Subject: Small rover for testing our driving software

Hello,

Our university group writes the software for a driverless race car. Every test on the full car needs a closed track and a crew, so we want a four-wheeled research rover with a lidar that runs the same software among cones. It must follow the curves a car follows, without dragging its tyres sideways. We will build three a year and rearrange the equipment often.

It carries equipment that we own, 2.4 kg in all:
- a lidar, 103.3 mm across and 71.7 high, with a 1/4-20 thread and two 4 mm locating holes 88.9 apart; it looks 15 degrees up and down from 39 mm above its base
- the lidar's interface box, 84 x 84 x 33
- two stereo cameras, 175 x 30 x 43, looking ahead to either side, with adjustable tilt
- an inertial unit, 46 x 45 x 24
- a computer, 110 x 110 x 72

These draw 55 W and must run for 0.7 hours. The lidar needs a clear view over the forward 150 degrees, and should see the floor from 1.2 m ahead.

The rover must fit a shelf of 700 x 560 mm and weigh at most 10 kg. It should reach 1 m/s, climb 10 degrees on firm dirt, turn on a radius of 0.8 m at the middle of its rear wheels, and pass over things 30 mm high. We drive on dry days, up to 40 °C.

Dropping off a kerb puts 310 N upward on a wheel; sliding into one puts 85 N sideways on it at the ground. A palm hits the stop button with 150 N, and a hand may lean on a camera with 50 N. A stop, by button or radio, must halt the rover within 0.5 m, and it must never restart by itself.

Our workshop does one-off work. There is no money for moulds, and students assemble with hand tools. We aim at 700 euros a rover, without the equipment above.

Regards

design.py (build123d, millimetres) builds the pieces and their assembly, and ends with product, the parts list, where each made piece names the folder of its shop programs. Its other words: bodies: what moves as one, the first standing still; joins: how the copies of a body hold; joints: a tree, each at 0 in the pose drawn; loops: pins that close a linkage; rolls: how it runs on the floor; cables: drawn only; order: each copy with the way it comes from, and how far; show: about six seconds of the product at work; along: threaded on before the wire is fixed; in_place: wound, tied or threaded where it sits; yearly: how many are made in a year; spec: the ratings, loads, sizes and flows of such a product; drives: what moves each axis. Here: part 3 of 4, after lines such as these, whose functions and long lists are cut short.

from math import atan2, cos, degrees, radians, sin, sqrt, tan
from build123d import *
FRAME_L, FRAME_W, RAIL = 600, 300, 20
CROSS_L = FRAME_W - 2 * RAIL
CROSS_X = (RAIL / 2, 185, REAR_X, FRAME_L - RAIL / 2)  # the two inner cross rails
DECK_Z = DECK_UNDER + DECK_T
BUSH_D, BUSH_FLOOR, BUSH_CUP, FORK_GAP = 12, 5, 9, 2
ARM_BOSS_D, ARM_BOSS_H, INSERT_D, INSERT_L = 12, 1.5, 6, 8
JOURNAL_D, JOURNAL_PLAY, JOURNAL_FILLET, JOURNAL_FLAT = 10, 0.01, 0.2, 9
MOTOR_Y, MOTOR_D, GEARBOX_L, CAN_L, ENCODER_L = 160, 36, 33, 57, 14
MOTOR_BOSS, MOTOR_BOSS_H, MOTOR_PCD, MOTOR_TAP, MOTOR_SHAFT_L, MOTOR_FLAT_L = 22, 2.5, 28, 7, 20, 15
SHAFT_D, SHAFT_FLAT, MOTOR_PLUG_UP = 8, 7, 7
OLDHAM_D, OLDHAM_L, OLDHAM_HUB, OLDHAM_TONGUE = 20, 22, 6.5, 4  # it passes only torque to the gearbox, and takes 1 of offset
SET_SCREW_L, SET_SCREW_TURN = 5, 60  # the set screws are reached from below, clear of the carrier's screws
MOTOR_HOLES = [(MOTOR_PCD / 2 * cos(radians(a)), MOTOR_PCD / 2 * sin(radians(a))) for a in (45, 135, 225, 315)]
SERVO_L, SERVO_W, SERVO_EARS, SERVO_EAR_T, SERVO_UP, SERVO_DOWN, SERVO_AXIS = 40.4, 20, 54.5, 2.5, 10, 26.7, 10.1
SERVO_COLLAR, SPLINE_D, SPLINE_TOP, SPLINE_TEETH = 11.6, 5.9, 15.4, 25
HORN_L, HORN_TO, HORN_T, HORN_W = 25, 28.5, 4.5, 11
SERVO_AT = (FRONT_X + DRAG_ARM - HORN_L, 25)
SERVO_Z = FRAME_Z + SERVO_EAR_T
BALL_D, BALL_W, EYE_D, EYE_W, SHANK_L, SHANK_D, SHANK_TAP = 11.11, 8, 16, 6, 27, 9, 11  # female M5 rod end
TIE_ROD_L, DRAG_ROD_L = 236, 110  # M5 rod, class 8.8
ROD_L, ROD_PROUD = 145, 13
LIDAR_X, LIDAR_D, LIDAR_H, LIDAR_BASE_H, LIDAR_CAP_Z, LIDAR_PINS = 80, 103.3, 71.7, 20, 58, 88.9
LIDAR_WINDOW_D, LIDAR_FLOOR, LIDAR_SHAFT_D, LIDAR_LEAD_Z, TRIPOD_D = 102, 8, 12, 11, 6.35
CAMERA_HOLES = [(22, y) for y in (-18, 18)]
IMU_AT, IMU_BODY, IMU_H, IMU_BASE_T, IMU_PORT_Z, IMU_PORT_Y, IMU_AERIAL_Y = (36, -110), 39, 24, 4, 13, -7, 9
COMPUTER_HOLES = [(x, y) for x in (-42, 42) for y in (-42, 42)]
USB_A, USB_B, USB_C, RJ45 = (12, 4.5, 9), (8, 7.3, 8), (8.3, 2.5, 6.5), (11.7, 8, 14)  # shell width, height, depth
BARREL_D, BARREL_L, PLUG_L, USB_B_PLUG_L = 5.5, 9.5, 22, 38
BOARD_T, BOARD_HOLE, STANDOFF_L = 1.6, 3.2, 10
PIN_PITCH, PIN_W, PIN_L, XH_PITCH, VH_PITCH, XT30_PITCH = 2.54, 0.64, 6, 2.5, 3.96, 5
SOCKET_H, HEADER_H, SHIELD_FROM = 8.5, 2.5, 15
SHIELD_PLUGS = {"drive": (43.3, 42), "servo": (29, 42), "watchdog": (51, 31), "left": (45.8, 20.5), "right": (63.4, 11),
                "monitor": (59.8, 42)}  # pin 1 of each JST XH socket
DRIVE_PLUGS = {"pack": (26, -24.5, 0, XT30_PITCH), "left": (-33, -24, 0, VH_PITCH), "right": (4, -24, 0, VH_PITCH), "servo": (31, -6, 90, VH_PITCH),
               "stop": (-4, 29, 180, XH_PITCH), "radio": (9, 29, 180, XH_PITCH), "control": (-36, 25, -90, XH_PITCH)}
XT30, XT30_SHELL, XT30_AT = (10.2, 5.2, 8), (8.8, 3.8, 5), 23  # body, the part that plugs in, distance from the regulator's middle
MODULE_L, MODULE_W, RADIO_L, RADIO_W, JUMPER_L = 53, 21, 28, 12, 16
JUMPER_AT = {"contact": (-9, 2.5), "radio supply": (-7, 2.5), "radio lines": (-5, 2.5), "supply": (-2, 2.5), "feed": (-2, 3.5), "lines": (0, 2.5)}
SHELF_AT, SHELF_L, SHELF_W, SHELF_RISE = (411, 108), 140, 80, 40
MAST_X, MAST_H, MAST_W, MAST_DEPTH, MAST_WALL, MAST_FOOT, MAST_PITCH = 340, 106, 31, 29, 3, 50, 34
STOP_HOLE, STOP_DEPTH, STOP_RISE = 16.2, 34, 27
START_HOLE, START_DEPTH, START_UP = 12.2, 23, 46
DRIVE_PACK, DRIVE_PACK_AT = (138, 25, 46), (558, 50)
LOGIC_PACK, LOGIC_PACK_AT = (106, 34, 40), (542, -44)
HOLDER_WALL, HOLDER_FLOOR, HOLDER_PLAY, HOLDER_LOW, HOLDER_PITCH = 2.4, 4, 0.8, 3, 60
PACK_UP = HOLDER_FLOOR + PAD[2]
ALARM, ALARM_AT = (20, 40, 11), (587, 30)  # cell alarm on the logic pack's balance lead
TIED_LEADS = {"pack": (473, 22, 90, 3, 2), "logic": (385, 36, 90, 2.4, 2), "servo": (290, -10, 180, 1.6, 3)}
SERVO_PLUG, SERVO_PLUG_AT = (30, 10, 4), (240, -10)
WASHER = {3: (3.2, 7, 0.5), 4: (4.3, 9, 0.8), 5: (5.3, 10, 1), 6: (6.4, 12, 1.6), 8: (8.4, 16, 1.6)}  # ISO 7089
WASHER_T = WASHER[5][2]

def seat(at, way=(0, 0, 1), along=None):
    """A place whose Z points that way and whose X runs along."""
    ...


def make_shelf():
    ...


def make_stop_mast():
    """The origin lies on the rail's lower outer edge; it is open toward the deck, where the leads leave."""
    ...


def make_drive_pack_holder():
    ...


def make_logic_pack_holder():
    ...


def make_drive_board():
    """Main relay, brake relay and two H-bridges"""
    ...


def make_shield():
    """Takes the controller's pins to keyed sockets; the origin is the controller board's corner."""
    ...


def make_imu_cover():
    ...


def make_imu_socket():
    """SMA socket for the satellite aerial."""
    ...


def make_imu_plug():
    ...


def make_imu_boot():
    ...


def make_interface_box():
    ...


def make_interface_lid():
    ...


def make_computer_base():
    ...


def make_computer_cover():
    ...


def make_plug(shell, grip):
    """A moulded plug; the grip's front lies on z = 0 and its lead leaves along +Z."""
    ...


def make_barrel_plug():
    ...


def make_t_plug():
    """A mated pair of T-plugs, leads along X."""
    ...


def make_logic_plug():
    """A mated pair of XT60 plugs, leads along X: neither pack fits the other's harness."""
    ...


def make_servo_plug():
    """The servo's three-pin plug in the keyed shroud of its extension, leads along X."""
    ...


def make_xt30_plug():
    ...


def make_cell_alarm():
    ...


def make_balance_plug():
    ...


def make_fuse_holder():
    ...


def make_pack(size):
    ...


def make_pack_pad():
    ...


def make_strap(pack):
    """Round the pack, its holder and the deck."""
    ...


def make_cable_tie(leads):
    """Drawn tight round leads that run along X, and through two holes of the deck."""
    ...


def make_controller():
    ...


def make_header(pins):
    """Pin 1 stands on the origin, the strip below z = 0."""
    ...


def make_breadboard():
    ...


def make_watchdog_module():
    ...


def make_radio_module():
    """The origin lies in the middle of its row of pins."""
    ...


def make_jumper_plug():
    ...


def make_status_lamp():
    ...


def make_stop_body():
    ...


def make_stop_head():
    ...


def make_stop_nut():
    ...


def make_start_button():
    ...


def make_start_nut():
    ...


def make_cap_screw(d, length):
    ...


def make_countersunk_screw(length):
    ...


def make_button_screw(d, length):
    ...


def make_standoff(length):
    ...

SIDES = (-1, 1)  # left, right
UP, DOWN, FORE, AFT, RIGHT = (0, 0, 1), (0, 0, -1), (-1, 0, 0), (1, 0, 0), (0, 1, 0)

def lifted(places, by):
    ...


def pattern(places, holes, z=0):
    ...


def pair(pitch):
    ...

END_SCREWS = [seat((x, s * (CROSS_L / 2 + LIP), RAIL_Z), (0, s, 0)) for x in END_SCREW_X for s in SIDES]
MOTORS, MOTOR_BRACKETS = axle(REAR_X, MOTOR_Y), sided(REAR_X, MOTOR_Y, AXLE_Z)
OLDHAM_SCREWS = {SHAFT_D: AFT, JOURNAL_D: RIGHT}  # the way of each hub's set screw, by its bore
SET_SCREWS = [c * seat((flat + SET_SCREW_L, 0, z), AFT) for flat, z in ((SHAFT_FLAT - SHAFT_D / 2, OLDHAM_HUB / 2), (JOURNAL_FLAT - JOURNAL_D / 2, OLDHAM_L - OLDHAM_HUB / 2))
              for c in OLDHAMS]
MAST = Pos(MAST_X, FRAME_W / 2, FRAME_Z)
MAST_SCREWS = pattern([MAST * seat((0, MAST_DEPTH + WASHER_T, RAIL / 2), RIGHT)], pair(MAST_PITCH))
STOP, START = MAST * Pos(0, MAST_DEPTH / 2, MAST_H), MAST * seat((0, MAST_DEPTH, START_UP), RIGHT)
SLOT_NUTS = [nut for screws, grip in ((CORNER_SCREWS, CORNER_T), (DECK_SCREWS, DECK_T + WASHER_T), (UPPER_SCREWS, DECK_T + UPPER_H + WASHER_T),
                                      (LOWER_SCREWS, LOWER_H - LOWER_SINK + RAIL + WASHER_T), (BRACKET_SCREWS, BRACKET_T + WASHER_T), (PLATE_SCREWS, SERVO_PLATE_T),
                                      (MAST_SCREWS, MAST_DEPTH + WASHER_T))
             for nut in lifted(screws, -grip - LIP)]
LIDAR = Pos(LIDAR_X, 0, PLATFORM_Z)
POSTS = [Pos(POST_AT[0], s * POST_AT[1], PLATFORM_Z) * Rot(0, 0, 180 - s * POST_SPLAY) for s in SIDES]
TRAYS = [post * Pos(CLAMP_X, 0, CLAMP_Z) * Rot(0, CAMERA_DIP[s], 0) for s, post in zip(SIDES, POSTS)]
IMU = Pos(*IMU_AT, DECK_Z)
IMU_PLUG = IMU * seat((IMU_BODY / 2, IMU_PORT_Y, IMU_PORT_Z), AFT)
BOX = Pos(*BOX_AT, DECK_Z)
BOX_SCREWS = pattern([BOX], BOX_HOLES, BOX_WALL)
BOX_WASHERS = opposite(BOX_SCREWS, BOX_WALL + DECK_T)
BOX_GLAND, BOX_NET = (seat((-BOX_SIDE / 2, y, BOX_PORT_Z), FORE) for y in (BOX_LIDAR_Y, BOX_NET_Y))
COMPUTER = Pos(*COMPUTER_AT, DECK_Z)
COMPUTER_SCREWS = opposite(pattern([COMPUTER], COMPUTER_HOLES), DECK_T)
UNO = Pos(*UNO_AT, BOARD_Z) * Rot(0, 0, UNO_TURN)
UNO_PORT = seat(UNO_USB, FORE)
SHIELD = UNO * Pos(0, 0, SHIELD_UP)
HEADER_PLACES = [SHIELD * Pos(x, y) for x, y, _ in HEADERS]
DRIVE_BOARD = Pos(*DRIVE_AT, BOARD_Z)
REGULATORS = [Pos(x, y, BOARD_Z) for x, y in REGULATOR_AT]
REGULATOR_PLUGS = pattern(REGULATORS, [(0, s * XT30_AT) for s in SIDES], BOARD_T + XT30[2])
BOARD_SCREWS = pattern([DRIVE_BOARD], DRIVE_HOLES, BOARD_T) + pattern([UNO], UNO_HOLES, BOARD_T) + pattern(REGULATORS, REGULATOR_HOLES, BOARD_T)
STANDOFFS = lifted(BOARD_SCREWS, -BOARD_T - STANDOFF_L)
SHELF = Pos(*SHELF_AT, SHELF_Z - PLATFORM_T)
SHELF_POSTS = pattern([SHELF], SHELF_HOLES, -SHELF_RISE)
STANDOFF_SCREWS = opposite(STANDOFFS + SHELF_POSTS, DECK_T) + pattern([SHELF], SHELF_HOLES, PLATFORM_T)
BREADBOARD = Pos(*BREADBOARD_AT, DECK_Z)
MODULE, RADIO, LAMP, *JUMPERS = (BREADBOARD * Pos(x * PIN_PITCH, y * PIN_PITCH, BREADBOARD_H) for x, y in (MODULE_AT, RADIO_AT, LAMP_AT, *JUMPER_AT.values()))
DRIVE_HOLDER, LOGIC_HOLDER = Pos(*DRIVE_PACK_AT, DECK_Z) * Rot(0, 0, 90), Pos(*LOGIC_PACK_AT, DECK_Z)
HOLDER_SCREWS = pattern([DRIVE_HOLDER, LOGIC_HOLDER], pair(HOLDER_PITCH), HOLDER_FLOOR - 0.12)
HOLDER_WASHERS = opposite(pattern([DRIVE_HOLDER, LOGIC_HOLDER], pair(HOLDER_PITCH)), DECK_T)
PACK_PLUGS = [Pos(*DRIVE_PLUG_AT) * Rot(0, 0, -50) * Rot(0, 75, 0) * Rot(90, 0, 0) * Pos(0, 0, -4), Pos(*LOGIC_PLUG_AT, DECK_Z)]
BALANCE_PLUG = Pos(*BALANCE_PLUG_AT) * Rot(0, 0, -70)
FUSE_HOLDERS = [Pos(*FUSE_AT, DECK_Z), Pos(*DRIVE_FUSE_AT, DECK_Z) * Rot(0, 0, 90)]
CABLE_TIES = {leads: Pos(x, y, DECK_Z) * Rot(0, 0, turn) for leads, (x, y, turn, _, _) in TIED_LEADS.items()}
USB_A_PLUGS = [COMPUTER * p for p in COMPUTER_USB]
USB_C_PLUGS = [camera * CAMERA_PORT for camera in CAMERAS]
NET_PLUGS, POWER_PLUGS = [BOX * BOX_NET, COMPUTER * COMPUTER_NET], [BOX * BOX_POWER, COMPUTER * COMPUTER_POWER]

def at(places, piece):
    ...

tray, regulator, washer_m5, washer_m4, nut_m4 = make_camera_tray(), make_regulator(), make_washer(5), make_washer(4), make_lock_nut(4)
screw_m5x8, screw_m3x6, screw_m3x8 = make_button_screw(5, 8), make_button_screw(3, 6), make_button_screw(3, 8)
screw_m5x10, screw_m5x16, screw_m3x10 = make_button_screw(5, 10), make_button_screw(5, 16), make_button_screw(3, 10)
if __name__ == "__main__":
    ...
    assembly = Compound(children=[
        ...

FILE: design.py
        IMU * make_imu_cover(),  # Inertial unit cover-1
        IMU * seat((IMU_BODY / 2, IMU_AERIAL_Y, IMU_PORT_Z), AFT) * make_imu_socket(),  # Inertial unit socket-1
        IMU_PLUG * make_imu_plug(),  # Inertial unit plug-1
        IMU_PLUG * make_imu_boot(),  # Inertial unit boot-1

        BOX * make_interface_box(),  # Interface box-1
        BOX * make_interface_lid(),  # Interface lid-1
        *at(BOX_SCREWS, make_button_screw(4, 14)),  # Box screw
        *at(BOX_WASHERS, washer_m4),  # Box washer
        *at(lifted(BOX_WASHERS, WASHER[4][2]), nut_m4),  # Box nut
        COMPUTER * make_computer_base(),  # Computer base-1
        COMPUTER * make_computer_cover(),  # Computer cover-1
        *at(COMPUTER_SCREWS, screw_m3x10),  # Computer screw
        *at(STANDOFFS, make_standoff(STANDOFF_L)),  # Standoff
        *at(SHELF_POSTS, make_standoff(SHELF_RISE)),  # Shelf standoff
        *at(STANDOFF_SCREWS, screw_m3x8),  # Standoff screw
        *at(BOARD_SCREWS, screw_m3x6),  # Board screw
        DRIVE_BOARD * make_drive_board(),  # Drive board-1
        UNO * make_controller(),  # Controller-1
        SHIELD * make_shield(),  # Shield-1
        *at(HEADER_PLACES[:2], make_header(8)),  # Eight pin header
        HEADER_PLACES[2] * make_header(6),  # Six pin header-1
        HEADER_PLACES[3] * make_header(10),  # Ten pin header-1
        REGULATORS[0] * regulator,  # Lidar regulator-1
        REGULATORS[1] * regulator,  # Servo regulator-1
        *at(REGULATOR_PLUGS, make_xt30_plug()),  # Regulator plug
        SHELF * make_shelf(),  # Shelf-1
        MAST * make_stop_mast(),  # Stop mast-1
        *at(MAST_SCREWS, make_cap_screw(5, 35)),  # Mast screw
        *at(lifted(MAST_SCREWS, -WASHER_T), washer_m5),  # Mast washer
        START * make_start_button(),  # Start button-1
        START * Pos(0, 0, -MAST_WALL) * make_start_nut(),  # Start button nut-1
        STOP * make_stop_body(),  # Stop button body-1
        STOP * make_stop_head(),  # Stop button head-1
        STOP * Pos(0, 0, -MAST_WALL) * make_stop_nut(),  # Stop button nut-1
        BREADBOARD * make_breadboard(),  # Breadboard-1
        MODULE * make_watchdog_module(),  # Watchdog module-1
        RADIO * make_radio_module(),  # Radio module-1
        LAMP * make_status_lamp(),  # Status lamp-1
        *at(JUMPERS, make_jumper_plug()),  # Jumper plug
        DRIVE_HOLDER * make_drive_pack_holder(),  # Drive pack holder-1
        LOGIC_HOLDER * make_logic_pack_holder(),  # Logic pack holder-1
        *at(HOLDER_SCREWS, make_countersunk_screw(16)),  # Holder screw
        *at(HOLDER_WASHERS, washer_m4),  # Holder washer
        *at(lifted(HOLDER_WASHERS, WASHER[4][2]), nut_m4),  # Holder nut
        *at(lifted([DRIVE_HOLDER, LOGIC_HOLDER], HOLDER_FLOOR), make_pack_pad()),  # Pack pad
        DRIVE_HOLDER * Pos(0, 0, PACK_UP) * make_pack(DRIVE_PACK),  # Drive pack-1
        LOGIC_HOLDER * Pos(0, 0, PACK_UP) * make_pack(LOGIC_PACK),  # Logic pack-1
        DRIVE_HOLDER * make_strap(DRIVE_PACK),  # Drive pack strap-1
        LOGIC_HOLDER * make_strap(LOGIC_PACK),  # Logic pack strap-1
        PACK_PLUGS[0] * make_t_plug(),  # T plug-1
        PACK_PLUGS[1] * make_logic_plug(),  # Logic plug-1
        Pos(*SERVO_PLUG_AT, DECK_Z) * make_servo_plug(),  # Servo plug-1
        Pos(*ALARM_AT, DECK_Z) * make_cell_alarm(),  # Cell alarm-1
        BALANCE_PLUG * make_balance_plug(),  # Balance plug-1
        FUSE_HOLDERS[0] * make_fuse_holder(),  # Fuse holder-1
        FUSE_HOLDERS[1] * make_fuse_holder(),  # Drive fuse holder-1
        CABLE_TIES["pack"] * make_cable_tie("pack"),  # Pack cable tie-1
        CABLE_TIES["logic"] * make_cable_tie("logic"),  # Logic cable tie-1
        CABLE_TIES["servo"] * make_cable_tie("servo"),  # Servo cable tie-1
        *at(USB_A_PLUGS, make_plug(USB_A, (16, 8, PLUG_L))),  # USB A plug
        UNO * UNO_PORT * make_plug(USB_B, (13, 12, USB_B_PLUG_L)),  # USB B plug-1
        *at(USB_C_PLUGS, make_plug(USB_C, (12, 8, PLUG_L))),  # USB C plug
        *at(NET_PLUGS, make_plug(RJ45, (14, 11, PLUG_L))),  # Ethernet plug
        *at(POWER_PLUGS, make_barrel_plug()),  # Barrel plug
    ])


# ---------------------------------------------------------------- product

def copies(name, *numbers):
    return [f"{name}-{n}" for n in numbers]


def every(name, count, first=1):
    return copies(name, *range(first, first + count))


def point(place, x=0, y=0, z=0):
    return [round(v, 3) for v in (place * Pos(x, y, z)).position]


def heading(place, x=0, y=0, z=1):
    return [round(v, 5) for v in (place * Pos(x, y, z)).position - place.position]


def made(folder, material, finish, **more):
    return {"folder": folder, "material": material, "finish": finish, **more}


def bought(name, material, finish, grams, **more):
    return {"bought": name, "material": material, "finish": finish, "grams": grams, **more}

def thread(d, start, end, male=False):
    return {"male": male, "d": d, "pitch": {3: 0.5, 4: 0.7, 5: 0.8, TRIPOD_D: 1.27, 12: 0.75, 16: 1}[d], "from": list(start), "to": list(end)}


def put(names, way=UP, travel=40):
    return {"put": [names] if isinstance(names, str) else names, "from": list(way), "travel": travel}


def put_along(name, places, travel=30, first=1):
    """Each copy comes along the Z of its place; those that come the same way share a step."""
    ways = {}
    for number, place in enumerate(places, first):
        ways.setdefault(tuple(heading(place)), []).append(f"{name}-{number}")
    return [put(names, way, travel) for way, names in ways.items()]


def group(name, steps, way=UP, travel=60):
    return [{"group": name, "steps": steps}, put("@" + name, way, travel)]


def hinge(name, on, moves, place, axis=UP, **more):
    return {"name": name, "type": "hinge", "on": on, "moves": moves, "at": point(place), "axis": list(axis), **more}


def slot_nuts(where):
    return [f"Slot nut-{n}" for n, place in enumerate(SLOT_NUTS, 1) if where(place.position)]


def wheel(n):
    return [f"{name}-{n}" for name in ("Rim", "Tyre", "Tyre foam")]


def hub(n):
    return wheel(n) + [f"{name}-{n}" for name in ("Circlip", "Wheel washer", "Wheel screw")] + copies("Wheel bearing inner", n, n + 4)


def bearing(kind, n):
    return [f"{kind} bearing inner-{n}", f"{kind} bearing outer-{n}"]


def coupling(n):
    return [f"Coupling {part}-{n}" for part in ("motor hub", "disc", "axle hub")]


def cross_rail_steps(n, way=UP, travel=60, screws=()):
    """An inner one slides in from the frame's end, with the heads of its end screws in the side rails' slots."""
    nuts = slot_nuts(lambda p: abs(p.Y) < CROSS_L / 2 and abs(p.X - CROSS_X[n - 1]) < RAIL)
    return group(f"cross rail {n}", [put(f"Cross rail-{n}"), put(nuts, RIGHT, CROSS_L), *[put(f"End screw-{k}", heading(END_SCREWS[k - 1])) for k in screws]], way, travel)


def side_nut_step(start, end, way):
    return put(slot_nuts(lambda p: abs(p.Y) > CROSS_L / 2 and start < p.X < end), way, FRAME_L)


def axle_steps(n, shaft, s):
    """On the bench, and all along the axle: a bearing from each side, the axle, its circlip."""
    out, inward = (0, s, 0), (0, -s, 0)
    return [put(bearing("Wheel", n), inward), put(bearing("Wheel", n + 4), out), put(shaft, out, 50), put(f"Circlip-{n}", inward)]


def knuckle_steps(n, side, s):
    """The knuckle enters its fork in the middle of the gap, and the kingpin follows at once."""
    return [*group(f"upper support {n}", [put(f"Upper support-{n}"), put(f"Thrust ring-{n}", DOWN), put(f"Lock nut-{n}")]),
            put(every("Upper washer", 2, 2 * n - 1)), put(every("Upper screw", 2, 2 * n - 1)),
            {"group": f"{side} knuckle unit", "steps": [
                put(f"{side} knuckle-1"), put(every("Arm insert", n, n), DOWN), *axle_steps(n, f"Stub axle-{n}", s),
                put(bearing("Knuckle", n), DOWN), put(f"Kingpin sleeve-{n}", UP, 60), put(bearing("Knuckle", n + 2))]},
            {"put": [f"@{side} knuckle unit"], "path": [[0, 0, -FORK_GAP / 2], [0, 70 * s, 0]]},
            *group(f"kingpin {n}", [put(f"Kingpin-{n}"), put(f"Kingpin bush-{n}", UP, 80)], DOWN, 80)]


def link_steps(rod, first):
    return [put(f"{rod}-1"), put(f"{rod} tube-1", RIGHT, TIE_ROD_L), *[put(f"{name}-{first + k}", (0, s, 0)) for name in ("Tube nut", "Jam nut") for k, s in enumerate(SIDES)],
            *[put([f"Rod end-{first + k}", f"Rod end ball-{first + k}"], (0, s, 0)) for k, s in enumerate(SIDES)]]


def drive_steps(n, s):
    out, inward = (0, s, 0), (0, -s, 0)
    return [put([f"Gearbox-{n}", f"Motor-{n}", f"Motor shaft-{n}"], inward, 30), put(every("Motor screw", 4, 4 * n - 3), out),
            put(coupling(n), out), put(f"Set screw-{n}", heading(SET_SCREWS[n - 1]), 25),
            *group(f"rear hub {n}", [put(f"Bearing carrier-{n}"), *axle_steps(n + 2, f"Rear axle-{n}", s)], out),
            put(every("Carrier washer", 4, 4 * n - 3), out, 60), put(every("Carrier screw", 4, 4 * n - 3), out, 60),
            put(f"Set screw-{n + 2}", heading(SET_SCREWS[n + 1]), 25)]


def camera_steps(n, tray):
    place, post = TRAYS[n - 1], POSTS[n - 1]
    head, tail = heading(post, 0, 1, 0), heading(post, 0, -1, 0)
    return [*group(f"camera {n}", [put(tray), put([f"Camera-{n}", f"Camera lamp-{n}", *every("Camera lens", 2, 2 * n - 1)], heading(place)),
                                   put(every("Camera screw", 2, 2 * n - 1), heading(place, z=-1))], heading(post, 1, 0, 0), 100),
            put(f"Clamp washer-{n}", head, 10), put(f"Clamp bolt-{n}", head), put(f"Clamp washer-{n + 2}", tail, 12), put(f"Clamp nut-{n}", tail, 12),
            put(f"USB C plug-{n}", heading(USB_C_PLUGS[n - 1]), 15)]


WHEEL_UNIT = "off-road robot wheel 135 x 62, 12 mm hexagon, tyre and foam glued on the rim"
MOTOR_UNIT = "planetary gear motor 36 mm, 12 V, 200 rpm, 0.9 N m, encoder"
SERVO_UNIT = "hobby servo standard 65 g, digital, 270 deg, 7.4 V, 3.2 N m"
# Above 2 N m, which is 64 N on one tyre, the saver's C-spring opens and the wheels swing to their stop; below it the horn is rigid, and so drawn
SAVER_UNIT = "servo saver, 25 teeth, 25 mm aluminium arm, preloaded steel C-spring, gives at 2 N m"
OLDHAM_UNIT = "Oldham coupling 20 x 22, bores 8 and 10, 5 N m"
ROD_END_UNIT = "female rod end M5, right-hand, bore 5, 5.3 kN"
LIDAR_UNIT = "16-channel spinning lidar with its motor, Velodyne VLP-16, 12 V 8 W"
BOX_UNIT = "lidar interface box, 12 V, 3 A fuse, Ethernet"
CAMERA_UNIT = "stereo camera ZED 2i, USB 5 V 2 W"
IMU_UNIT = "satellite-aided inertial unit SBG Ellipse-N with its USB lead, 5 V 0.7 W"
COMPUTER_UNIT = "GPU computer Jetson AGX Orin with fan, 9 to 20 V, 40 W"
STOP_UNIT = "emergency stop button 16 mm, one-piece body, 30 mm head, twist release, 2 NC, 5 A"
HOUSINGS = ["Left knuckle-1", "Right knuckle-1", *every("Bearing carrier", 2)]
SAVER = ["Saver hub-1", "Saver spring-1", "Servo horn-1"]
LIDAR_FIXED = ["Lidar base-1", "Lidar window-1", "Lidar cap-1", "Lidar stator-1", "Lidar board-1"]
LIDAR_HEAD = ["Lidar rotor-1", "Lidar board-2", *every("Lidar lens", 2)]
HEADER_COPIES = [*every("Eight pin header", 2), "Six pin header-1", "Ten pin header-1"]
TAPED = ["Fuse holder-1", "Drive fuse holder-1", "Logic plug-1", "Servo plug-1", "Cell alarm-1"]
BREADBOARD_PARTS = ["Watchdog module-1", "Radio module-1", "Status lamp-1", *every("Jumper plug", len(JUMPERS))]
STANDARD = {
    "ISO7380 M5x8": ("Corner screw", "Plate screw"), "ISO7380 M5x10": ("Deck screw", "Bracket screw"), "ISO7380 M5x12": ("Brace screw", "End screw"),
    "ISO7380 M5x14": ("Horn bolt",), "ISO7380 M5x16": ("Tie bolt", "Drag bolt"), "ISO7380 M4x14": ("Box screw",), "ISO7380 M3x6": ("Horn screw", "Board screw"),
    "ISO7380 M3x8": ("Camera screw", "Standoff screw"), "ISO7380 M3x10": ("Motor screw", "Computer screw"), "ISO7380 M3x12": ("Servo screw",),
    "ISO4762 M5x25": ("Upper screw",), "ISO4762 M5x35": ("Clamp bolt", "Mast screw"), f"INSERT M5x{INSERT_L}": ("Arm insert",),
    "ISO4762 M5x50": ("Lower screw",), "ISO4762 M5x70": ("Kingpin",), "ISO4762 M4x10": ("Wheel screw",), "ISO4762 M4x12": ("Carrier screw",),
    "ISO10642 M4x40": ("Foot screw",), "ISO10642 M4x16": ("Holder screw",), f"ISO4026 M4x{SET_SCREW_L}": ("Set screw",),
    "ISO7089 M3": ("Servo washer",), "ISO7089 M4": ("Wheel washer", "Carrier washer", "Foot washer", "Box washer", "Holder washer"),
    "ISO7089 M5": ("Deck washer", "Upper washer", "Lower washer", "Bracket washer", "Clamp washer", "Mast washer"),
    "ISO7089 M6": ("Lidar washer",), "ISO7089 M8": ("Rod washer",), "ISO4032 M8": ("Rod nut",), "ISO4035 M5": ("Jam nut", "Tube nut"),
    "ISO10511 M3": ("Servo nut",), "ISO10511 M4": ("Foot nut", "Box nut", "Holder nut"), "ISO7040 M5": ("Lock nut", "Clamp nut"),
    "ISO2338 4x8": ("Lidar pin",), f"ROD M8x{ROD_L}": ("Platform rod",), f"ROD M5x{TIE_ROD_L}": ("Tie rod",), f"ROD M5x{DRAG_ROD_L}": ("Drag link",),
    "BEARING 625": ("Knuckle bearing inner", "Knuckle bearing outer"), "BEARING 6900": ("Wheel bearing inner", "Wheel bearing outer")}
BRIGHT = ("Deck screw", "Upper screw", "Foot screw", "Box screw", "Kingpin", "Clamp bolt", "Wheel screw", "Board screw", "Standoff screw", "Lock nut", "Clamp nut")


def plug_end(place, length=PLUG_L):
    return place * Pos(0, 0, length)


def socket_pin(board, first, pin, turn=0):
    """A wire's end in a JST XH socket."""
    return board * Pos(*first, BOARD_T) * Rot(0, 0, turn) * Pos((pin - 1) * XH_PITCH, 0, 3)


def drive_pin(name, pin):
    """A wire's end in a socket of the drive board."""
    x, y, turn, pitch = DRIVE_PLUGS[name]
    return DRIVE_BOARD * Pos(x, y, BOARD_T) * Rot(0, 0, turn) * seat(((pin - 1) * pitch, -8, 3), (0, -1, 0))


def tied(leads, k):
    """The place of a lead in its cable tie."""
    d, count = TIED_LEADS[leads][3:]
    return CABLE_TIES[leads] * seat((0, (k - (count - 1) / 2) * d, d / 2), AFT)


def poles(place, pitch):
    """The plus and the minus end, side by side along X."""
    return pattern([place], pair(pitch))


def lead(d, colour, start, way, end):
    """It leaves its start along Z, runs smoothly through the points and along Z through the places of its way, and enters its end against Z."""
    points = [p.position if isinstance(p, Location) else Vector(p) for p in (start, *way, end)]
    inner = [((b - a).normalized() + (c - b).normalized()).normalized() for a, b, c in zip(points, points[1:], points[2:])]
    headings = [heading(start), *[heading(p) if isinstance(p, Location) else [round(v, 3) for v in h] for p, h in zip(way, inner)], heading(end, z=-1)]
    return {"d": d, "finish": f"{colour} plastic", "through": [["chassis", [round(v, 2) for v in p], h] for p, h in zip(points, headings)]}


JACKET, RED, BLACK, YELLOW, ORANGE, BLUE, WHITE, BROWN = "#101012", "#c8282d", "#161616", "#e6bc3c", "#e07a2c", "#3558b0", "#e4e8ee", "#5a3424"
DRIVE_PACK_END = DRIVE_HOLDER * Pos(5 - DRIVE_PACK[0] / 2, 0, PACK_UP + DRIVE_PACK[2]) * Rot(0, -65, 90)
LOGIC_PACK_END = LOGIC_HOLDER * Pos(LOGIC_PACK[0] / 2 - 8, 4 - LOGIC_PACK[1] / 2, PACK_UP + LOGIC_PACK[2]) * Rot(65, 0, 0)
LOGIC_BALANCE = LOGIC_HOLDER * Pos(LOGIC_PACK[0] / 2 - 8, LOGIC_PACK[1] / 2 - 4, PACK_UP + LOGIC_PACK[2]) * Rot(-65, 0, 0)
DRIVE_CELLS, LOGIC_CELLS = poles(DRIVE_PACK_END * Pos(-4, 0), -7), poles(LOGIC_PACK_END, 7)
(DRIVE_T_IN, DRIVE_T_OUT), (LOGIC_T_OUT, LOGIC_T_IN) = ([poles(plug * seat((10 * s, 0, 4), (s, 0, 0)), 7) for s in SIDES] for plug in PACK_PLUGS)
(FUSE_IN, FUSE_OUT), (DRIVE_FUSE_IN, DRIVE_FUSE_OUT) = ([holder * seat((15 * s, 0, 4), (s, 0, 0)) for s in SIDES] for holder in FUSE_HOLDERS)
LIDAR_OUT, LIDAR_IN, SERVO_OUT, SERVO_IN = (poles(plug_end(plug, XT30[2]), XT30_PITCH) for plug in REGULATOR_PLUGS)
SERVO_PLUG_OUT, SERVO_PLUG_IN = ([Pos(*SERVO_PLUG_AT, DECK_Z) * seat((s * SERVO_PLUG[0] / 2, k * PIN_PITCH, SERVO_PLUG[2] / 2), (s, 0, 0)) for k in (1, 0, -1)] for s in SIDES)
BOX_SUPPLY, COMPUTER_SUPPLY = (poles(plug_end(plug), 2.4) for plug in POWER_PLUGS)
MOTOR_PLUGS = [motor * seat((0, -MOTOR_PLUG_UP, -GEARBOX_L - CAN_L - ENCODER_L - 4.5), DOWN, (s, 0, 0)) for s, motor in zip(SIDES, MOTORS)]
SERVO_LEAD = seat((SERVO_AT[0], SERVO_AT[1] + SERVO_AXIS, SERVO_Z + SERVO_DOWN - 2.5), RIGHT)
LOOP_TABS, START_LOCK_TABS = (poles(STOP * seat((4 * s, 0, -STOP_DEPTH), DOWN, RIGHT), 8) for s in (1, -1))
START_TABS = poles(START * seat((0, 0, -START_DEPTH), DOWN), 5)
JUMPER_TOPS = {name: poles(plug_end(plug, JUMPER_L), PIN_PITCH) for name, plug in zip(JUMPER_AT, JUMPERS)}
MODULE_PINS = poles(MODULE * Pos(7 * PIN_PITCH, 3.5 * PIN_PITCH, HEADER_H + BOARD_T + 1.2), PIN_PITCH)

CABLES = [
    # Lidar to its interface box; the spare length lies coiled under the platform
    lead(7, JACKET, LIDAR * seat((LIDAR_D / 2 + 8, 0, LIDAR_LEAD_Z), AFT), [(198, 0, 240), (281, -12, 206), (304, -50, 176), (273, -100, 158), (231, -116, 147),
         (156, -97, 137), (91, -76, 152), (72, -55, 159), (55, 18, 136), (58, 39, 149), (60, 38, 175), (56, -3, 196), (78, -59, 193), (131, -83, 174),
         (181, -58, 165), (196, 0, 171), (185, 27, 165), (128, 46, 155), (81, 22, 153), (76, -3, 156), (96, -35, 159), (161, -42, 167), (194, -19, 149),
         (189, 16, 146), (152, 41, 144), (88, 11, 134), (95, -38, 124), (107, -72, 123), (151, -87, 122)], plug_end(BOX * BOX_GLAND, 9)),
    # Left camera: down behind its post, in a long loop over the left side, and up through the grommet to the computer
    lead(5.5, JACKET, plug_end(USB_C_PLUGS[0]), [(129, -37, 316), (145, -30, 294), (148, -30, 281), (152, -22, 251), (165, -13, 240), (192, -11, 236),
         (228, -18, 232), (239, -23, 221), (238, -30, 206), (225, -33, 196), (180, -37, 197), (121, -38, 205), (95, -33, 211), (82, -42, 213), (80, -58, 213),
         (93, -71, 212), (122, -79, 208), (133, -80, 203), (149, -69, 189), (149, -45, 180), (132, -28, 176), (110, -25, 172), (92, -33, 166), (85, -47, 151),
         (94, -61, 140), (120, -75, 137), (159, -87, 145), (200, -103, 155), (251, -114, 162), (329, -115, 162), (378, -106, 167), (448, -89, 178),
         (474, -83, 183), (481, -75, 195), (474, -69, 208), (452, -68, 212), (386, -78, 208), (349, -80, 205), (275, -79, 200), (209, -90, 191),
         (173, -112, 180), (155, -138, 170), (146, -171, 163), (137, -208, 158), (118, -231, 156), (98, -236, 153), (84, -229, 150), (66, -201, 153),
         (49, -177, 176), (52, -154, 196), (62, -141, 208), (89, -126, 236), (110, -122, 252), (150, -120, 264), (201, -122, 263), (271, -127, 251),
         (342, -134, 232), (403, -141, 205), (473, -150, 167), (525, -158, 136), (568, -163, 99), (579, -154, 77), (578, -134, 65), (571, -110, 65),
         (551, -51, 67), (533, -10, 71), (511, 19, 80), (504, 25, 99), (504, 26, 119), (495, 32, 136), (471, 36, 146), (420, 30, 150), (394, 14, 152),
         (370, 0, 150), (327, -2, 133), (288, 3, 126), (242, 2, 123), (191, -4, 125), (175, 4, 125), (171, 21, 125), (182, 35, 125)], plug_end(USB_A_PLUGS[0])),
    # Right camera
    lead(5.5, JACKET, plug_end(USB_C_PLUGS[1]), [(166, 84, 317), (191, 67, 293), (206, 41, 261), (228, 20, 237), (262, 5, 214), (299, -4, 200), (335, -15, 195),
         (357, -25, 195), (381, -49, 201), (379, -67, 210), (359, -78, 214), (318, -85, 213), (246, -84, 205), (224, -82, 202), (169, -84, 192),
         (126, -72, 176), (97, -52, 176), (82, -30, 177), (73, 3, 178), (83, 26, 180), (107, 42, 182), (128, 46, 184), (160, 39, 187), (182, 19, 189),
         (187, -5, 191), (179, -24, 191), (153, -42, 191), (121, -46, 194), (109, -42, 196), (85, -25, 203), (70, -30, 207), (65, -46, 208), (80, -70, 200),
         (94, -89, 191), (141, -118, 161), (174, -123, 141), (206, -127, 134), (224, -128, 137), (263, -118, 153), (300, -99, 156), (319, -78, 157),
         (321, -61, 158), (308, -45, 158), (281, -37, 159), (239, -40, 165), (202, -32, 175), (166, -20, 176), (146, -7, 170), (138, 11, 158), (147, 27, 146),
         (168, 36, 138)], plug_end(USB_A_PLUGS[1])),
    # Inertial unit, with a loop over the front edge
    lead(4.5, JACKET, plug_end(IMU_PLUG, 48), [(157, -107, 120), (211, -115, 118), (219, -134, 124), (198, -148, 132), (147, -141, 141), (137, -123, 137),
         (134, -97, 121), (93, -77, 117), (76, -51, 119), (70, -39, 128), (50, -37, 153), (8, -61, 158), (-10, -80, 134), (-13, -62, 116), (-9, -32, 134),
         (-6, -22, 142), (-6, 20, 149), (4, 27, 171), (36, 19, 185), (81, 30, 174), (114, 39, 170), (163, 29, 171), (179, -7, 168), (146, -37, 159),
         (113, -38, 151), (81, -22, 143), (70, 4, 139), (95, 34, 138), (138, 48, 135), (167, 77, 127)], plug_end(USB_A_PLUGS[2])),
    # Ethernet from the interface box to the computer
    lead(6, JACKET, plug_end(NET_PLUGS[0]), [(200, -47, 128), (133, -79, 128), (106, -65, 131), (81, -16, 129), (78, 5, 129), (104, 35, 131), (155, 30, 132),
         (173, -4, 134), (152, -38, 135), (106, -43, 148), (71, -11, 153), (65, 6, 161), (54, 35, 170), (54, 66, 152), (61, 63, 127), (78, 38, 118),
         (111, 33, 120), (134, 48, 121), (164, 93, 124)], plug_end(NET_PLUGS[1])),
    # Controller's USB lead, ahead of the packs
    lead(4.5, BLUE, plug_end(UNO * UNO_PORT, USB_B_PLUG_L), [(477, -117, 128), (518, -133, 123), (552, -134, 120), (572, -118, 129), (568, -94, 136),
         (550, -75, 129), (497, -74, 125), (475, -56, 127), (483, -22, 123), (500, -5, 117), (526, 15, 116), (532, 60, 116), (531, 120, 116), (506, 146, 116), (426, 147, 116),
         (324, 142, 116), (282, 139, 119), (271, 139, 117), (222, 135, 118), (179, 125, 130), (168, 114, 135), (167, 96, 138), (182, 84, 137)],
         plug_end(USB_A_PLUGS[3])),
    # Drive pack through T-plug and fuse to the drive board, all inside the frame's outline
    lead(4, RED, DRIVE_CELLS[0], [(556, -44, 176), (539, -85, 201), (540, -110, 201), (553, -124, 187)], DRIVE_T_IN[0]),
    lead(4, BLACK, DRIVE_CELLS[1], [(563, -45, 173), (549, -74, 191), (543, -98, 197), (551, -115, 187), (562, -123, 179)], DRIVE_T_IN[1]),
    lead(3, RED, DRIVE_T_OUT[0], [(576, -132, 128)], DRIVE_FUSE_IN),
    lead(3, RED, DRIVE_FUSE_OUT, [(577, -70, 115), (529, -74, 114.5), (492, -70, 114.5), (481, -56, 114.5), (478, -11, 114.5), tied("pack", 0), (472, 40, 122), (456, 53, 126)],
         drive_pin("pack", 2)),
    lead(3, BLACK, DRIVE_T_OUT[1], [(578, -130, 133), (595, -110, 118), (596, -88, 118), (580, -71, 119), (530, -71, 118), (495, -74, 117), (477, -56, 116.5), (474, -10, 114.5),
         tied("pack", 1), (464, 41, 119), (451, 53, 126)], drive_pin("pack", 1)),
    # Balance leads
    lead(1.2, RED, DRIVE_PACK_END * Pos(4, 0), [(551, -44, 177), (541, -68, 194), (535, -93, 205)], BALANCE_PLUG * seat((-4.5, 0, -1.5 * XH_PITCH), FORE)),
    lead(1.2, BLACK, DRIVE_PACK_END * Pos(6, 0), [(549, -42, 177), (540, -67, 196), (535, -91, 207)], BALANCE_PLUG * seat((-4.5, 0, -0.5 * XH_PITCH), FORE)),
    lead(1.2, BLACK, DRIVE_PACK_END * Pos(8, 0), [(546, -45, 180), (539, -66, 198), (535, -91, 209)], BALANCE_PLUG * seat((-4.5, 0, 0.5 * XH_PITCH), FORE)),
    lead(1.2, BLACK, DRIVE_PACK_END * Pos(10, 0), [(545, -42, 179), (538, -65, 199), (535, -93, 212)], BALANCE_PLUG * seat((-4.5, 0, 1.5 * XH_PITCH), FORE)),
    # The logic pack's five balance wires to the cell alarm
    *[lead(1.2, RED if k == -2 else BLACK, LOGIC_BALANCE * Pos(k * XH_PITCH, 0), [(ALARM_AT[0] + k * XH_PITCH, y, z) for y, z in ((-12, 160), (8, 144))],
           Pos(*ALARM_AT, DECK_Z) * Pos(k * XH_PITCH, 3 - ALARM[1] / 2, 9)) for k in range(-2, 3)],
    # Logic pack through plug and fuse to the lidar regulator's plug, in whose solder cups the computer's pair branches off
    lead(2.4, RED, LOGIC_CELLS[0], [(582, -72, 158), (580, -92, 143), (579, -109, 126)], LOGIC_T_IN[0]),
    lead(2.4, BLACK, LOGIC_CELLS[1], [(589, -72, 157), (583, -83, 142), (576, -103, 125)], LOGIC_T_IN[1]),
    lead(2.4, RED, LOGIC_T_OUT[0], [(519, -114, 117), (507, -104, 117), (509, -91, 117)], FUSE_IN),
    lead(2.4, RED, FUSE_OUT, [(567, -86, 125), (564, -82, 139), (554, -78, 144), (528, -74, 143), (501, -68, 146), (486, -65, 148), (477, -40, 146),
         (474, 2, 131), (460, 24, 122), (432, 23, 118), (399, 21, 115), tied("logic", 0), (386, 52, 126), (380, 62, 148), (367, 58, 151)], LIDAR_IN[0]),
    lead(2.4, BLACK, LOGIC_T_OUT[1], [(525, -104, 121), (513, -83, 142), (507, -76, 146), (480, -60, 152), (473, -28, 144), (469, 6, 130), (445, 17, 118),
         (424, 14, 118), (396, 20, 118), tied("logic", 1), (382, 50, 124), (388, 54, 145), (377, 53, 152)], LIDAR_IN[1]),
    lead(2, RED, LIDAR_IN[0] * Pos(0, 1.4), [(349, 62, 151), (342, 75, 140), (338, 101, 134), (337, 124, 127), (311, 137, 123), (265, 133, 125), (211, 130, 136),
         (186, 117, 141), (189, 106, 141)], COMPUTER_SUPPLY[1]),
    lead(2, BLACK, LIDAR_IN[1] * Pos(0, 1.4), [(365, 65, 152), (352, 78, 138), (341, 104, 136), (338, 128, 130), (313, 140, 126), (263, 136, 129), (207, 132, 137),
         (181, 118, 142), (185, 104, 139)], COMPUTER_SUPPLY[0]),
    # Lidar regulator to the interface box
    lead(2.4, RED, LIDAR_OUT[0], [(367, 1, 153), (388, -9, 155), (395, 3, 164), (372, 24, 162), (345, 16, 150), (324, -12, 150), (319, -46, 165),
         (341, -78, 165), (386, -86, 153), (428, -79, 157), (454, -59, 167), (449, -46, 167), (421, -54, 151), (389, -57, 133)], BOX_SUPPLY[0]),
    lead(2.4, BLACK, LIDAR_OUT[1], [(371, 2, 155), (377, -19, 168), (363, -20, 184), (347, -23, 192), (329, -24, 204), (293, -29, 213),
         (265, -35, 207), (255, -41, 191), (250, -59, 160), (255, -73, 151), (270, -89, 150), (293, -86, 150), (306, -83, 156), (321, -81, 175),
         (332, -79, 176), (352, -78, 160), (375, -77, 138), (376, -61, 128), (368, -55, 126)], BOX_SUPPLY[1]),
    # Wheel motors, through the grommet
    lead(2, RED, drive_pin("left", 1), [(401, 43, 128), (460, 37, 132), (480, 28, 133), (491, 22, 130), (495, 17, 94), (475, 7, 82), (454, -11, 75)],
         MOTOR_PLUGS[0] * Pos(-5.5, 0)),
    lead(2, BLACK, drive_pin("left", 2), [(404, 46, 128), (431, 41, 130), (466, 39, 132), (488, 25, 129), (495, 22, 108), (487, 18, 88), (477, 1, 78),
         (458, -25, 74)], MOTOR_PLUGS[0] * Pos(5.5, 0)),
    lead(2, RED, drive_pin("right", 1), [(436, 47, 130), (464, 43, 132), (486, 32, 131), (495, 28, 111), (488, 26, 88), (471, 23, 79), (444, 34, 76)],
         MOTOR_PLUGS[1] * Pos(-5.5, 0)),
    lead(2, BLACK, drive_pin("right", 2), [(437, 49, 131), (467, 45, 132), (488, 36, 130), (498, 31, 114), (489, 28, 85), (479, 14, 78), (471, 14, 75),
         (456, 32, 73)], MOTOR_PLUGS[1] * Pos(5.5, 0)),
    # Encoders; the spare length stands coiled on the shelf. Each lead has four cores, which end as one between their pins
    lead(3, JACKET, socket_pin(SHIELD, SHIELD_PLUGS["left"], 2.5), [(440, -6, 155), (489, 14, 143), (502, 20, 116), (490, 12, 82), (463, -7, 76)],
         MOTOR_PLUGS[0]),
    lead(3, JACKET, socket_pin(SHIELD, SHIELD_PLUGS["right"], 2.5, 180), [(436, 10, 151), (440, 46, 155), (452, 65, 158), (476, 70, 162), (480, 71, 177),
         (465, 72, 186), (453, 73, 173), (462, 73, 159), (477, 74, 163), (479, 75, 179), (462, 76, 185), (453, 77, 170), (463, 78, 159), (478, 78, 163),
         (478, 79, 180), (462, 80, 185), (453, 81, 171), (463, 82, 159), (478, 82, 164), (478, 83, 180), (460, 84, 184), (453, 85, 171), (460, 86, 161),
         (490, 80, 157), (494, 56, 152), (493, 28, 140), (498, 25, 108), (492, 23, 89), (470, 18, 78), (453, 27, 74)], MOTOR_PLUGS[1]),
    # Servo regulator; supply and pulse to the servo's plug; the servo's own lead
    lead(2, RED, drive_pin("servo", 1), [(478, 88, 125), (488, 111, 148), (499, 116, 150)], SERVO_IN[0]),
    lead(2, BLACK, drive_pin("servo", 3), [(481, 98, 130), (488, 113, 142), (501, 119, 151)], SERVO_IN[1]),
    lead(1.6, RED, SERVO_OUT[0], [(501, 61, 151), (497, 54, 129), (480, 53, 118), (445, 34, 114), (399, 10, 115), (368, -8, 115), (330, -10, 114),
         tied("servo", 1)], SERVO_PLUG_IN[1]),
    lead(1.6, BROWN, SERVO_OUT[1], [(507, 64, 149), (499, 52, 125), (482, 49, 115), (450, 32, 115), (398, 6, 115), (368, -11, 115), (330, -12, 114),
         tied("servo", 2)], SERVO_PLUG_IN[2]),
    lead(1.6, ORANGE, socket_pin(SHIELD, SHIELD_PLUGS["servo"], 2), [(417, -35, 152), (403, -32, 151), (396, -26, 138), (385, -16, 126), (367, -6, 118),
         (330, -7, 114), tied("servo", 0)], SERVO_PLUG_IN[0]),
    lead(1.6, ORANGE, SERVO_PLUG_OUT[0], [(205, -4, 115), (186, 7, 115), (176, 44, 115), (165, 52, 115)], SERVO_LEAD * Pos(-2, 0)),
    lead(1.6, RED, SERVO_PLUG_OUT[1], [(200, -6, 115), (184, 5, 116), (178, 39, 119), (166, 46, 117)], SERVO_LEAD),
    lead(1.6, BROWN, SERVO_PLUG_OUT[2], [(198, -9, 115), (183, 1, 116), (176, 36, 114), (166, 42, 114)], SERVO_LEAD * Pos(2, 0)),
    # Stop button: one contact in the relays' loop, the other in series with the start button
    lead(1.4, YELLOW, drive_pin("stop", 1), [(408, 148, 128), (365, 146, 143), (346, 152, 150)], LOOP_TABS[0]),
    lead(1.4, YELLOW, drive_pin("stop", 2), [(407, 146, 127), (363, 144, 140), (346, 152, 146), (344, 164, 150)], LOOP_TABS[1]),
    lead(1.4, WHITE, drive_pin("stop", 3), [(405, 144, 127), (356, 141, 141), (338, 150, 150)], START_LOCK_TABS[0]),
    lead(1.4, WHITE, drive_pin("stop", 4), [(404, 142, 126), (358, 139, 132), (345, 143, 134)], START_TABS[1]),
    lead(1.4, WHITE, START_LOCK_TABS[1], [(337, 163, 150), (334, 150, 149), (336, 145, 138)], START_TABS[0]),
    # Radio stop: the receiver's contact closes the relays' loop
    lead(1.4, RED, drive_pin("radio", 1), [(431, 144, 135), (428, 134, 145), (409, 107, 146), (405, 85, 146), (397, 56, 145), (391, -1, 139), (387, -45, 139),
         (375, -84, 145), (368, -97, 137), (370, -108, 129), (379, -109, 132), (383, -108, 142), (391, -110, 146)], JUMPER_TOPS["contact"][0]),
    lead(1.4, RED, drive_pin("radio", 2), [(428, 143, 135), (425, 135, 147), (413, 109, 149), (409, 91, 149), (401, 57, 148), (394, 29, 146), (392, -31, 141),
         (385, -65, 146), (376, -87, 147), (371, -103, 135), (378, -110, 134), (389, -108, 145), (396, -109, 146)], JUMPER_TOPS["contact"][1]),
    # Shield to the drive board: ground and four inputs; back come the stop loop's state and the voltages of pack and switched rail
    lead(1.4, BROWN, socket_pin(SHIELD, SHIELD_PLUGS["drive"], 1), [(424, -22, 159), (435, -10, 166), (433, 15, 163), (416, 36, 153), (395, 52, 149),
         (368, 80, 142), (357, 112, 130)], drive_pin("control", 1)),
    lead(1.4, ORANGE, socket_pin(SHIELD, SHIELD_PLUGS["drive"], 2), [(423, -30, 157), (452, -34, 164), (461, -21, 167), (462, -8, 168), (432, 26, 162),
         (400, 50, 152), (370, 81, 142), (359, 110, 130)], drive_pin("control", 2)),
    lead(1.4, YELLOW, socket_pin(SHIELD, SHIELD_PLUGS["drive"], 3), [(421, -26, 161), (441, -24, 170), (451, -11, 173), (452, 4, 170), (427, 32, 165),
         (401, 53, 152), (372, 81, 142), (361, 109, 130)], drive_pin("control", 3)),
    lead(1.4, BLUE, socket_pin(SHIELD, SHIELD_PLUGS["drive"], 4), [(412, -20, 158), (426, -12, 171), (440, 14, 172), (426, 30, 164), (403, 55, 151),
         (374, 82, 142), (363, 108, 130)], drive_pin("control", 4)),
    lead(1.4, WHITE, socket_pin(SHIELD, SHIELD_PLUGS["drive"], 5), [(409, -13, 156), (412, 5, 164), (402, 48, 148), (375, 83, 140), (365, 106, 130)],
         drive_pin("control", 5)),
    lead(1.4, YELLOW, socket_pin(SHIELD, SHIELD_PLUGS["monitor"], 1), [(406, 0, 157), (392, 40, 152), (374, 72, 136), (368, 90, 128)], drive_pin("control", 8)),
    lead(1.4, ORANGE, socket_pin(SHIELD, SHIELD_PLUGS["monitor"], 2), [(404, 2, 157), (390, 40, 152), (372, 72, 136), (366, 92, 128)], drive_pin("control", 7)),
    lead(1.4, BLUE, socket_pin(SHIELD, SHIELD_PLUGS["monitor"], 3), [(402, 4, 157), (388, 40, 152), (370, 72, 136), (364, 94, 128)], drive_pin("control", 6)),
    # Shield to the breadboard: ground, 5 V and two watchdog lines
    lead(1.4, WHITE, socket_pin(SHIELD, SHIELD_PLUGS["watchdog"], 1), [(433, -12, 162), (480, -8, 178), (515, -9, 196), (532, -14, 220), (537, -21, 213),
         (528, -27, 190), (512, -59, 166), (519, -79, 144), (500, -88, 134), (466, -86, 146), (442, -92, 150), (419, -101, 151)], JUMPER_TOPS["feed"][0]),
    lead(1.4, "#a9c6e6", socket_pin(SHIELD, SHIELD_PLUGS["watchdog"], 2), [(435, -9, 162), (483, -5, 178), (519, -6, 197), (532, -9, 218), (540, -16, 217),
         (537, -21, 201), (528, -27, 185), (503, -47, 166), (457, -75, 159), (424, -99, 155)], JUMPER_TOPS["feed"][1]),
    lead(1.4, YELLOW, socket_pin(SHIELD, SHIELD_PLUGS["watchdog"], 3), [(430, -6, 155), (450, -13, 157), (462, -38, 158), (489, -79, 156), (516, -97, 152),
         (530, -117, 140), (520, -120, 133), (499, -120, 132), (466, -117, 137)], MODULE_PINS[1]),
    lead(1.4, ORANGE, socket_pin(SHIELD, SHIELD_PLUGS["watchdog"], 4), [(430, -4, 156), (451, -11, 159), (462, -33, 159), (487, -74, 158), (519, -96, 153),
         (532, -113, 142), (521, -118, 134), (497, -118, 134), (466, -116, 139)], MODULE_PINS[0]),
    # From the watchdog's columns to the receiver: ground, 5 V, enable and state
    lead(1.4, BROWN, JUMPER_TOPS["supply"][0], [(408.3, -114, 157)], JUMPER_TOPS["radio supply"][0]),
    lead(1.4, WHITE, JUMPER_TOPS["supply"][1], [(411.8, -110, 144)], JUMPER_TOPS["radio supply"][1]),
    lead(1.4, BLACK, JUMPER_TOPS["lines"][0], [(413.4, -124, 155)], JUMPER_TOPS["radio lines"][0]),
    lead(1.4, BLACK, JUMPER_TOPS["lines"][1], [(415.9, -116, 157)], JUMPER_TOPS["radio lines"][1]),
]

product = {
    "name": "Four-wheeled research rover with lidar",
    "yearly": 3,
    "pieces": {
        "Side rail": made("side_rail", "aluminium 6063-T6", "#151515 anodised"),
        "Cross rail": made("cross_rail", "aluminium 6063-T6", "#151515 anodised"),
        "Stub rail": made("stub_rail", "aluminium 6063-T6", "#151515 anodised"),
        "Tie rod tube": made("tie_rod_tube", "aluminium 6061-T6", "aluminium"),
        "Drag link tube": made("drag_link_tube", "aluminium 6061-T6", "aluminium"),
        "Deck": made("deck", "acrylic", "clear"),
        "Platform": made("platform", "acrylic", "#a8905e plastic"),
        "Shelf": made("shelf", "acrylic", "#b9ab84 plastic"),
        "Servo plate": made("servo_plate", "aluminium 5052-H32", "aluminium"),
        "Motor bracket": made("motor_bracket", "structural steel S355", "black paint"),
        "Upper support": made("upper_support", "PETG", "#d8391f plastic"),
        "Lower support": made("lower_support", "PETG", "black plastic"),
        "Left knuckle": made("left_knuckle", "PA12", "black plastic"),
        "Right knuckle": made("right_knuckle", "PA12", "black plastic"),
        "Bearing carrier": made("bearing_carrier", "PA12", "black plastic"),
        "Camera post": made("camera_post", "PETG", "#1c8f3e plastic"),
        "Green tray": made("camera_tray", "PETG", "#1c8f3e plastic"),
        "Orange tray": made("camera_tray", "PETG", "#f0702e plastic"),
        "Stop mast": made("stop_mast", "PETG", "yellow plastic"),
        "Grommet": made("grommet", "PETG", "black plastic"),
        "Drive pack holder": made("drive_pack_holder", "PETG", "black plastic"),
        "Logic pack holder": made("logic_pack_holder", "PETG", "black plastic"),
        "Stub axle": made("stub_axle", "stainless steel 303", "stainless steel"),
        "Rear axle": made("rear_axle", "stainless steel 303", "stainless steel"),
        "Thrust ring": made("thrust_ring", "stainless steel 303", "stainless steel"),
        "Kingpin bush": made("kingpin_bush", "stainless steel 303", "stainless steel"),
        "Kingpin sleeve": made("kingpin_sleeve", "stainless steel 303", "stainless steel"),
        "Drive board": made("drive_board", "FR4", "green plastic"),
        "Shield": made("shield", "FR4", "light grey plastic"),
        **{name: {"bought": size} for size, names in STANDARD.items() for name in names},
        **{name: {"bought": size, "finish": "stainless steel"} for size, names in STANDARD.items() for name in names if name in BRIGHT},
        "Lidar screw": bought("button head screw 1/4-20 UNC x 7/16", "stainless steel", "steel", 4, threads=[thread(TRIPOD_D, (0, 0, 0), (0, 0, -11), True)]),
        "Corner bracket": bought("cast corner bracket for profile 20, slot 6", "aluminium A380", "aluminium", 6),
        "Slot nut": bought("hammer nut for profile 20, slot 6, M5, steel", "mild steel", "zinc steel", 1, threads=[thread(5, (0, 0, 1.3), (0, 0, -3.1))]),
        "Standoff": bought("hexagon standoff M3 x 10, female-female, 5.5 across flats, brass", "brass", "brass", 1.8,
                           threads=[thread(3, (0, 0, z), (0, 0, STANDOFF_L / 2)) for z in (0, STANDOFF_L)]),
        "Shelf standoff": bought("hexagon standoff M3 x 40, female-female, 5.5 across flats, brass", "brass", "brass", 8.2,
                                 threads=[thread(3, (0, 0, 0), (0, 0, 8)), thread(3, (0, 0, SHELF_RISE), (0, 0, SHELF_RISE - 8))]),
        "Rim": bought(WHEEL_UNIT, "ABS", "#1428c8 paint", 42),
        "Tyre": bought(WHEEL_UNIT, "rubber", "black rubber", 135),
        "Tyre foam": bought(WHEEL_UNIT, "foam", "dark grey plastic", 10),
        "Gearbox": bought(MOTOR_UNIT, "steel and zinc", "#8d99a3 paint", 152, threads=[thread(3, (x, y, 0), (x, y, -MOTOR_TAP)) for x, y in MOTOR_HOLES]),
        "Motor": bought(MOTOR_UNIT, "zinc steel", "grey zinc steel", 227),
        "Motor shaft": bought(MOTOR_UNIT, "steel C45", "steel", 11),

        "Servo case": bought(SERVO_UNIT, "PA6-GF30", "black plastic", 64),
        "Servo output": bought(SERVO_UNIT, "brass", "brass", 2, threads=[thread(3, (0, 0, SPLINE_TOP), (0, 0, SPLINE_TOP - 6))]),
        "Saver hub": bought(SAVER_UNIT, "aluminium 6061-T6", "aluminium", 4),
        "Saver spring": bought(SAVER_UNIT, "spring steel", "blackened steel", 14),
        "Servo horn": bought(SAVER_UNIT, "aluminium 6061-T6", "aluminium", 10,  # sold with an M3 hole, which is drilled and tapped M5
                             threads=[thread(5, (-HORN_L, 0, HORN_TO + ARM_BOSS_H), (-HORN_L, 0, HORN_TO - HORN_T))]),
        **{f"Coupling {end} hub": bought(OLDHAM_UNIT, "aluminium", "aluminium", 5,
                                         threads=[thread(4, *[(r * OLDHAM_SCREWS[bore][0], r * OLDHAM_SCREWS[bore][1], OLDHAM_HUB / 2) for r in (OLDHAM_D / 2, bore / 2)])])
           for end, bore in (("motor", SHAFT_D), ("axle", JOURNAL_D))},
        "Coupling disc": bought(OLDHAM_UNIT, "acetal (POM)", "black plastic", 2),
        "Circlip": bought("shaft circlip DIN 471 10 x 1, groove 9.6 x 1.1", "spring steel", "blackened spring steel", 0.4, flexible=True),
        "Rod end": bought(ROD_END_UNIT, "zinc steel", "zinc steel", 12.2, threads=[thread(5, (0, 0, -SHANK_L), (0, 0, SHANK_TAP - SHANK_L))]),
        "Rod end ball": bought(ROD_END_UNIT, "bearing steel", "chrome", 3.8),
        "Lidar base": bought(LIDAR_UNIT, "aluminium", "#b4b6ba paint", 270, threads=[thread(TRIPOD_D, (0, 0, 0), (0, 0, 7))]),
        "Lidar window": bought(LIDAR_UNIT, "PC", "#030c0e plastic", 40),
        "Lidar cap": bought(LIDAR_UNIT, "aluminium", "#b4b6ba paint", 95),
        "Lidar stator": bought(LIDAR_UNIT, "steel and copper", "copper", 45),
        "Lidar rotor": bought(LIDAR_UNIT, "aluminium", "dark grey paint", 310),
        "Lidar board": bought(LIDAR_UNIT, "FR4", "green plastic", 29),
        "Lidar lens": bought(LIDAR_UNIT, "glass", "clear", 6),
        "Interface box": bought(BOX_UNIT, "ABS", "black plastic", 110),
        "Interface lid": bought(BOX_UNIT, "ABS", "#3c3c3c plastic", 25),
        "Camera": bought(CAMERA_UNIT, "aluminium", "#0b0b0c paint", 225, threads=[thread(3, (x, y, 0), (x, y, 6)) for x, y in CAMERA_HOLES]),
        "Camera lens": bought(CAMERA_UNIT, "glass", "#26282e plastic", 2),
        "Camera lamp": bought(CAMERA_UNIT, "PC", "#2f8cff plastic", 0.1),
        "Inertial unit base": bought(IMU_UNIT, "aluminium", "#34353a paint", 16),
        "Inertial unit cover": bought(IMU_UNIT, "aluminium", "#7a101c paint", 31),
        "Inertial unit socket": bought(IMU_UNIT, "brass", "brass", 2),
        "Inertial unit plug": bought(IMU_UNIT, "brass", "steel", 9),
        "Inertial unit boot": bought(IMU_UNIT, "PVC", "black plastic", 3),
        "Computer base": bought(COMPUTER_UNIT, "aluminium", "#2b2b2b paint", 690, threads=[thread(3, (x, y, 0), (x, y, 8)) for x, y in COMPUTER_HOLES]),
        "Computer cover": bought(COMPUTER_UNIT, "aluminium", "#9d9888 paint", 180),
        "Controller": bought("microcontroller board Arduino Uno R3, USB 5 V 0.3 W", "FR4", "#17607e plastic", 25),
        "Eight pin header": bought("pin header 1 x 8, pitch 2.54", "PBT and brass", "black plastic", 0.6),
        "Six pin header": bought("pin header 1 x 6, pitch 2.54", "PBT and brass", "black plastic", 0.4),
        "Ten pin header": bought("pin header 1 x 10, pitch 2.54", "PBT and brass", "black plastic", 0.7),
        "Lidar regulator": bought("step-down regulator module 12 V 3 A, XT30 inlet and outlet", "FR4", "#1f5f94 plastic", 20),
        "Servo regulator": bought("step-down regulator module 7.4 V 5 A, XT30 inlet and outlet", "FR4", "#1f5f94 plastic", 20),
        "Stop button body": bought(STOP_UNIT, "PA6", "black plastic", 10, threads=[thread(16, (0, 0, -9.5), (0, 0, -0.5), True)]),
        "Stop button head": bought(STOP_UNIT, "PA6", "red plastic", 6),
        "Stop button nut": bought("ring nut M16 x 1", "PA6", "grey plastic", 1, threads=[thread(16, (0, 0, -4), (0, 0, 0))]),
        "Start button": bought("panel push button 12 mm, momentary, flush, 2 A", "stainless steel 304", "stainless steel", 5, threads=[thread(12, (0, 0, 0), (0, 0, -12), True)]),
        "Start button nut": bought("panel nut M12 x 0.75", "brass", "steel", 1, threads=[thread(12, (0, 0, -2.5), (0, 0, 0))]),
        "Breadboard": bought("solderless breadboard 90 x 46, self-adhesive", "ABS", "white plastic", 35),
        "Watchdog module": bought("microcontroller module STM32F411, 5 V 0.2 W", "FR4", "#1c1c20 plastic", 7),
        "Radio module": bought("radio stop receiver module 433 MHz with a solid-state contact, 5 V 0.1 W", "FR4", "#1f46e0 plastic", 5),
        "Status lamp": bought("red LED 5 mm with built-in resistor, 5 V 10 mA", "epoxy", "#ff2020 plastic", 0.3),
        "Jumper plug": bought("jumper lead plug, 2 pins, pitch 2.54", "PBT", "black plastic", 0.3),
        "Drive pack": bought("lithium-polymer battery pack 3S 11.1 V 4.2 Ah with balance lead", "pouch cells", "#d9803e plastic", 340),
        "Logic pack": bought("lithium-polymer battery pack 4S 14.8 V 3.3 Ah with balance lead", "pouch cells", "#1a1a1e plastic", 320),
        "Pack pad": bought("self-adhesive foam pad 80 x 24 x 2", "foam", "dark grey plastic", 0.4),
        "Drive pack strap": bought("hook-and-loop strap 20 x 200", "webbing", "#d8d8d8 plastic", 4, flexible=True),
        "Logic pack strap": bought("hook-and-loop strap 20 x 220", "webbing", "black plastic", 4, flexible=True),
        **{f"{leads.title()} cable tie": bought("cable tie 2.5 x 100", "PA66", "black plastic", 0.2, flexible=True) for leads in TIED_LEADS},
        "T plug": bought("T-plug connector pair, 50 A", "PA6", "#a5232a plastic", 5),
        "Logic plug": bought("XT60 connector pair, 30 A", "PA6", "#a5232a plastic", 7),
        "Servo plug": bought("keyed servo connector pair, 3 pins, pitch 2.54", "PA6", "black plastic", 1),
        "Regulator plug": bought("XT30 plug, 15 A", "PA6", "yellow plastic", 1),
        "Cell alarm": bought("low-voltage alarm module for 2 to 4 cells in series, 0.1 W", "FR4", "black plastic", 9),
        "Balance plug": bought("balance plug JST XH, 4 pins", "PA6", "white plastic", 0.5),
        "Fuse holder": bought("in-line holder with blade fuse 7.5 A", "PA6", "#a5232a plastic", 8),
        "Drive fuse holder": bought("in-line holder with blade fuse 10 A", "PA6", "black plastic", 8),
        "USB A plug": bought("USB-A plug, moulded on its cable", "PVC", "black plastic", 6),
        "USB B plug": bought("USB-B plug, moulded on its cable", "PVC", "#4a66c0 plastic", 9),
        "USB C plug": bought("USB-C plug, moulded on its cable", "PVC", "black plastic", 4),
        "Ethernet plug": bought("RJ45 plug, moulded on its cable", "PVC", "black plastic", 5),
        "Barrel plug": bought("DC plug 5.5 x 2.5, 5 A, moulded on its cable", "PVC", "black plastic", 4),
    },
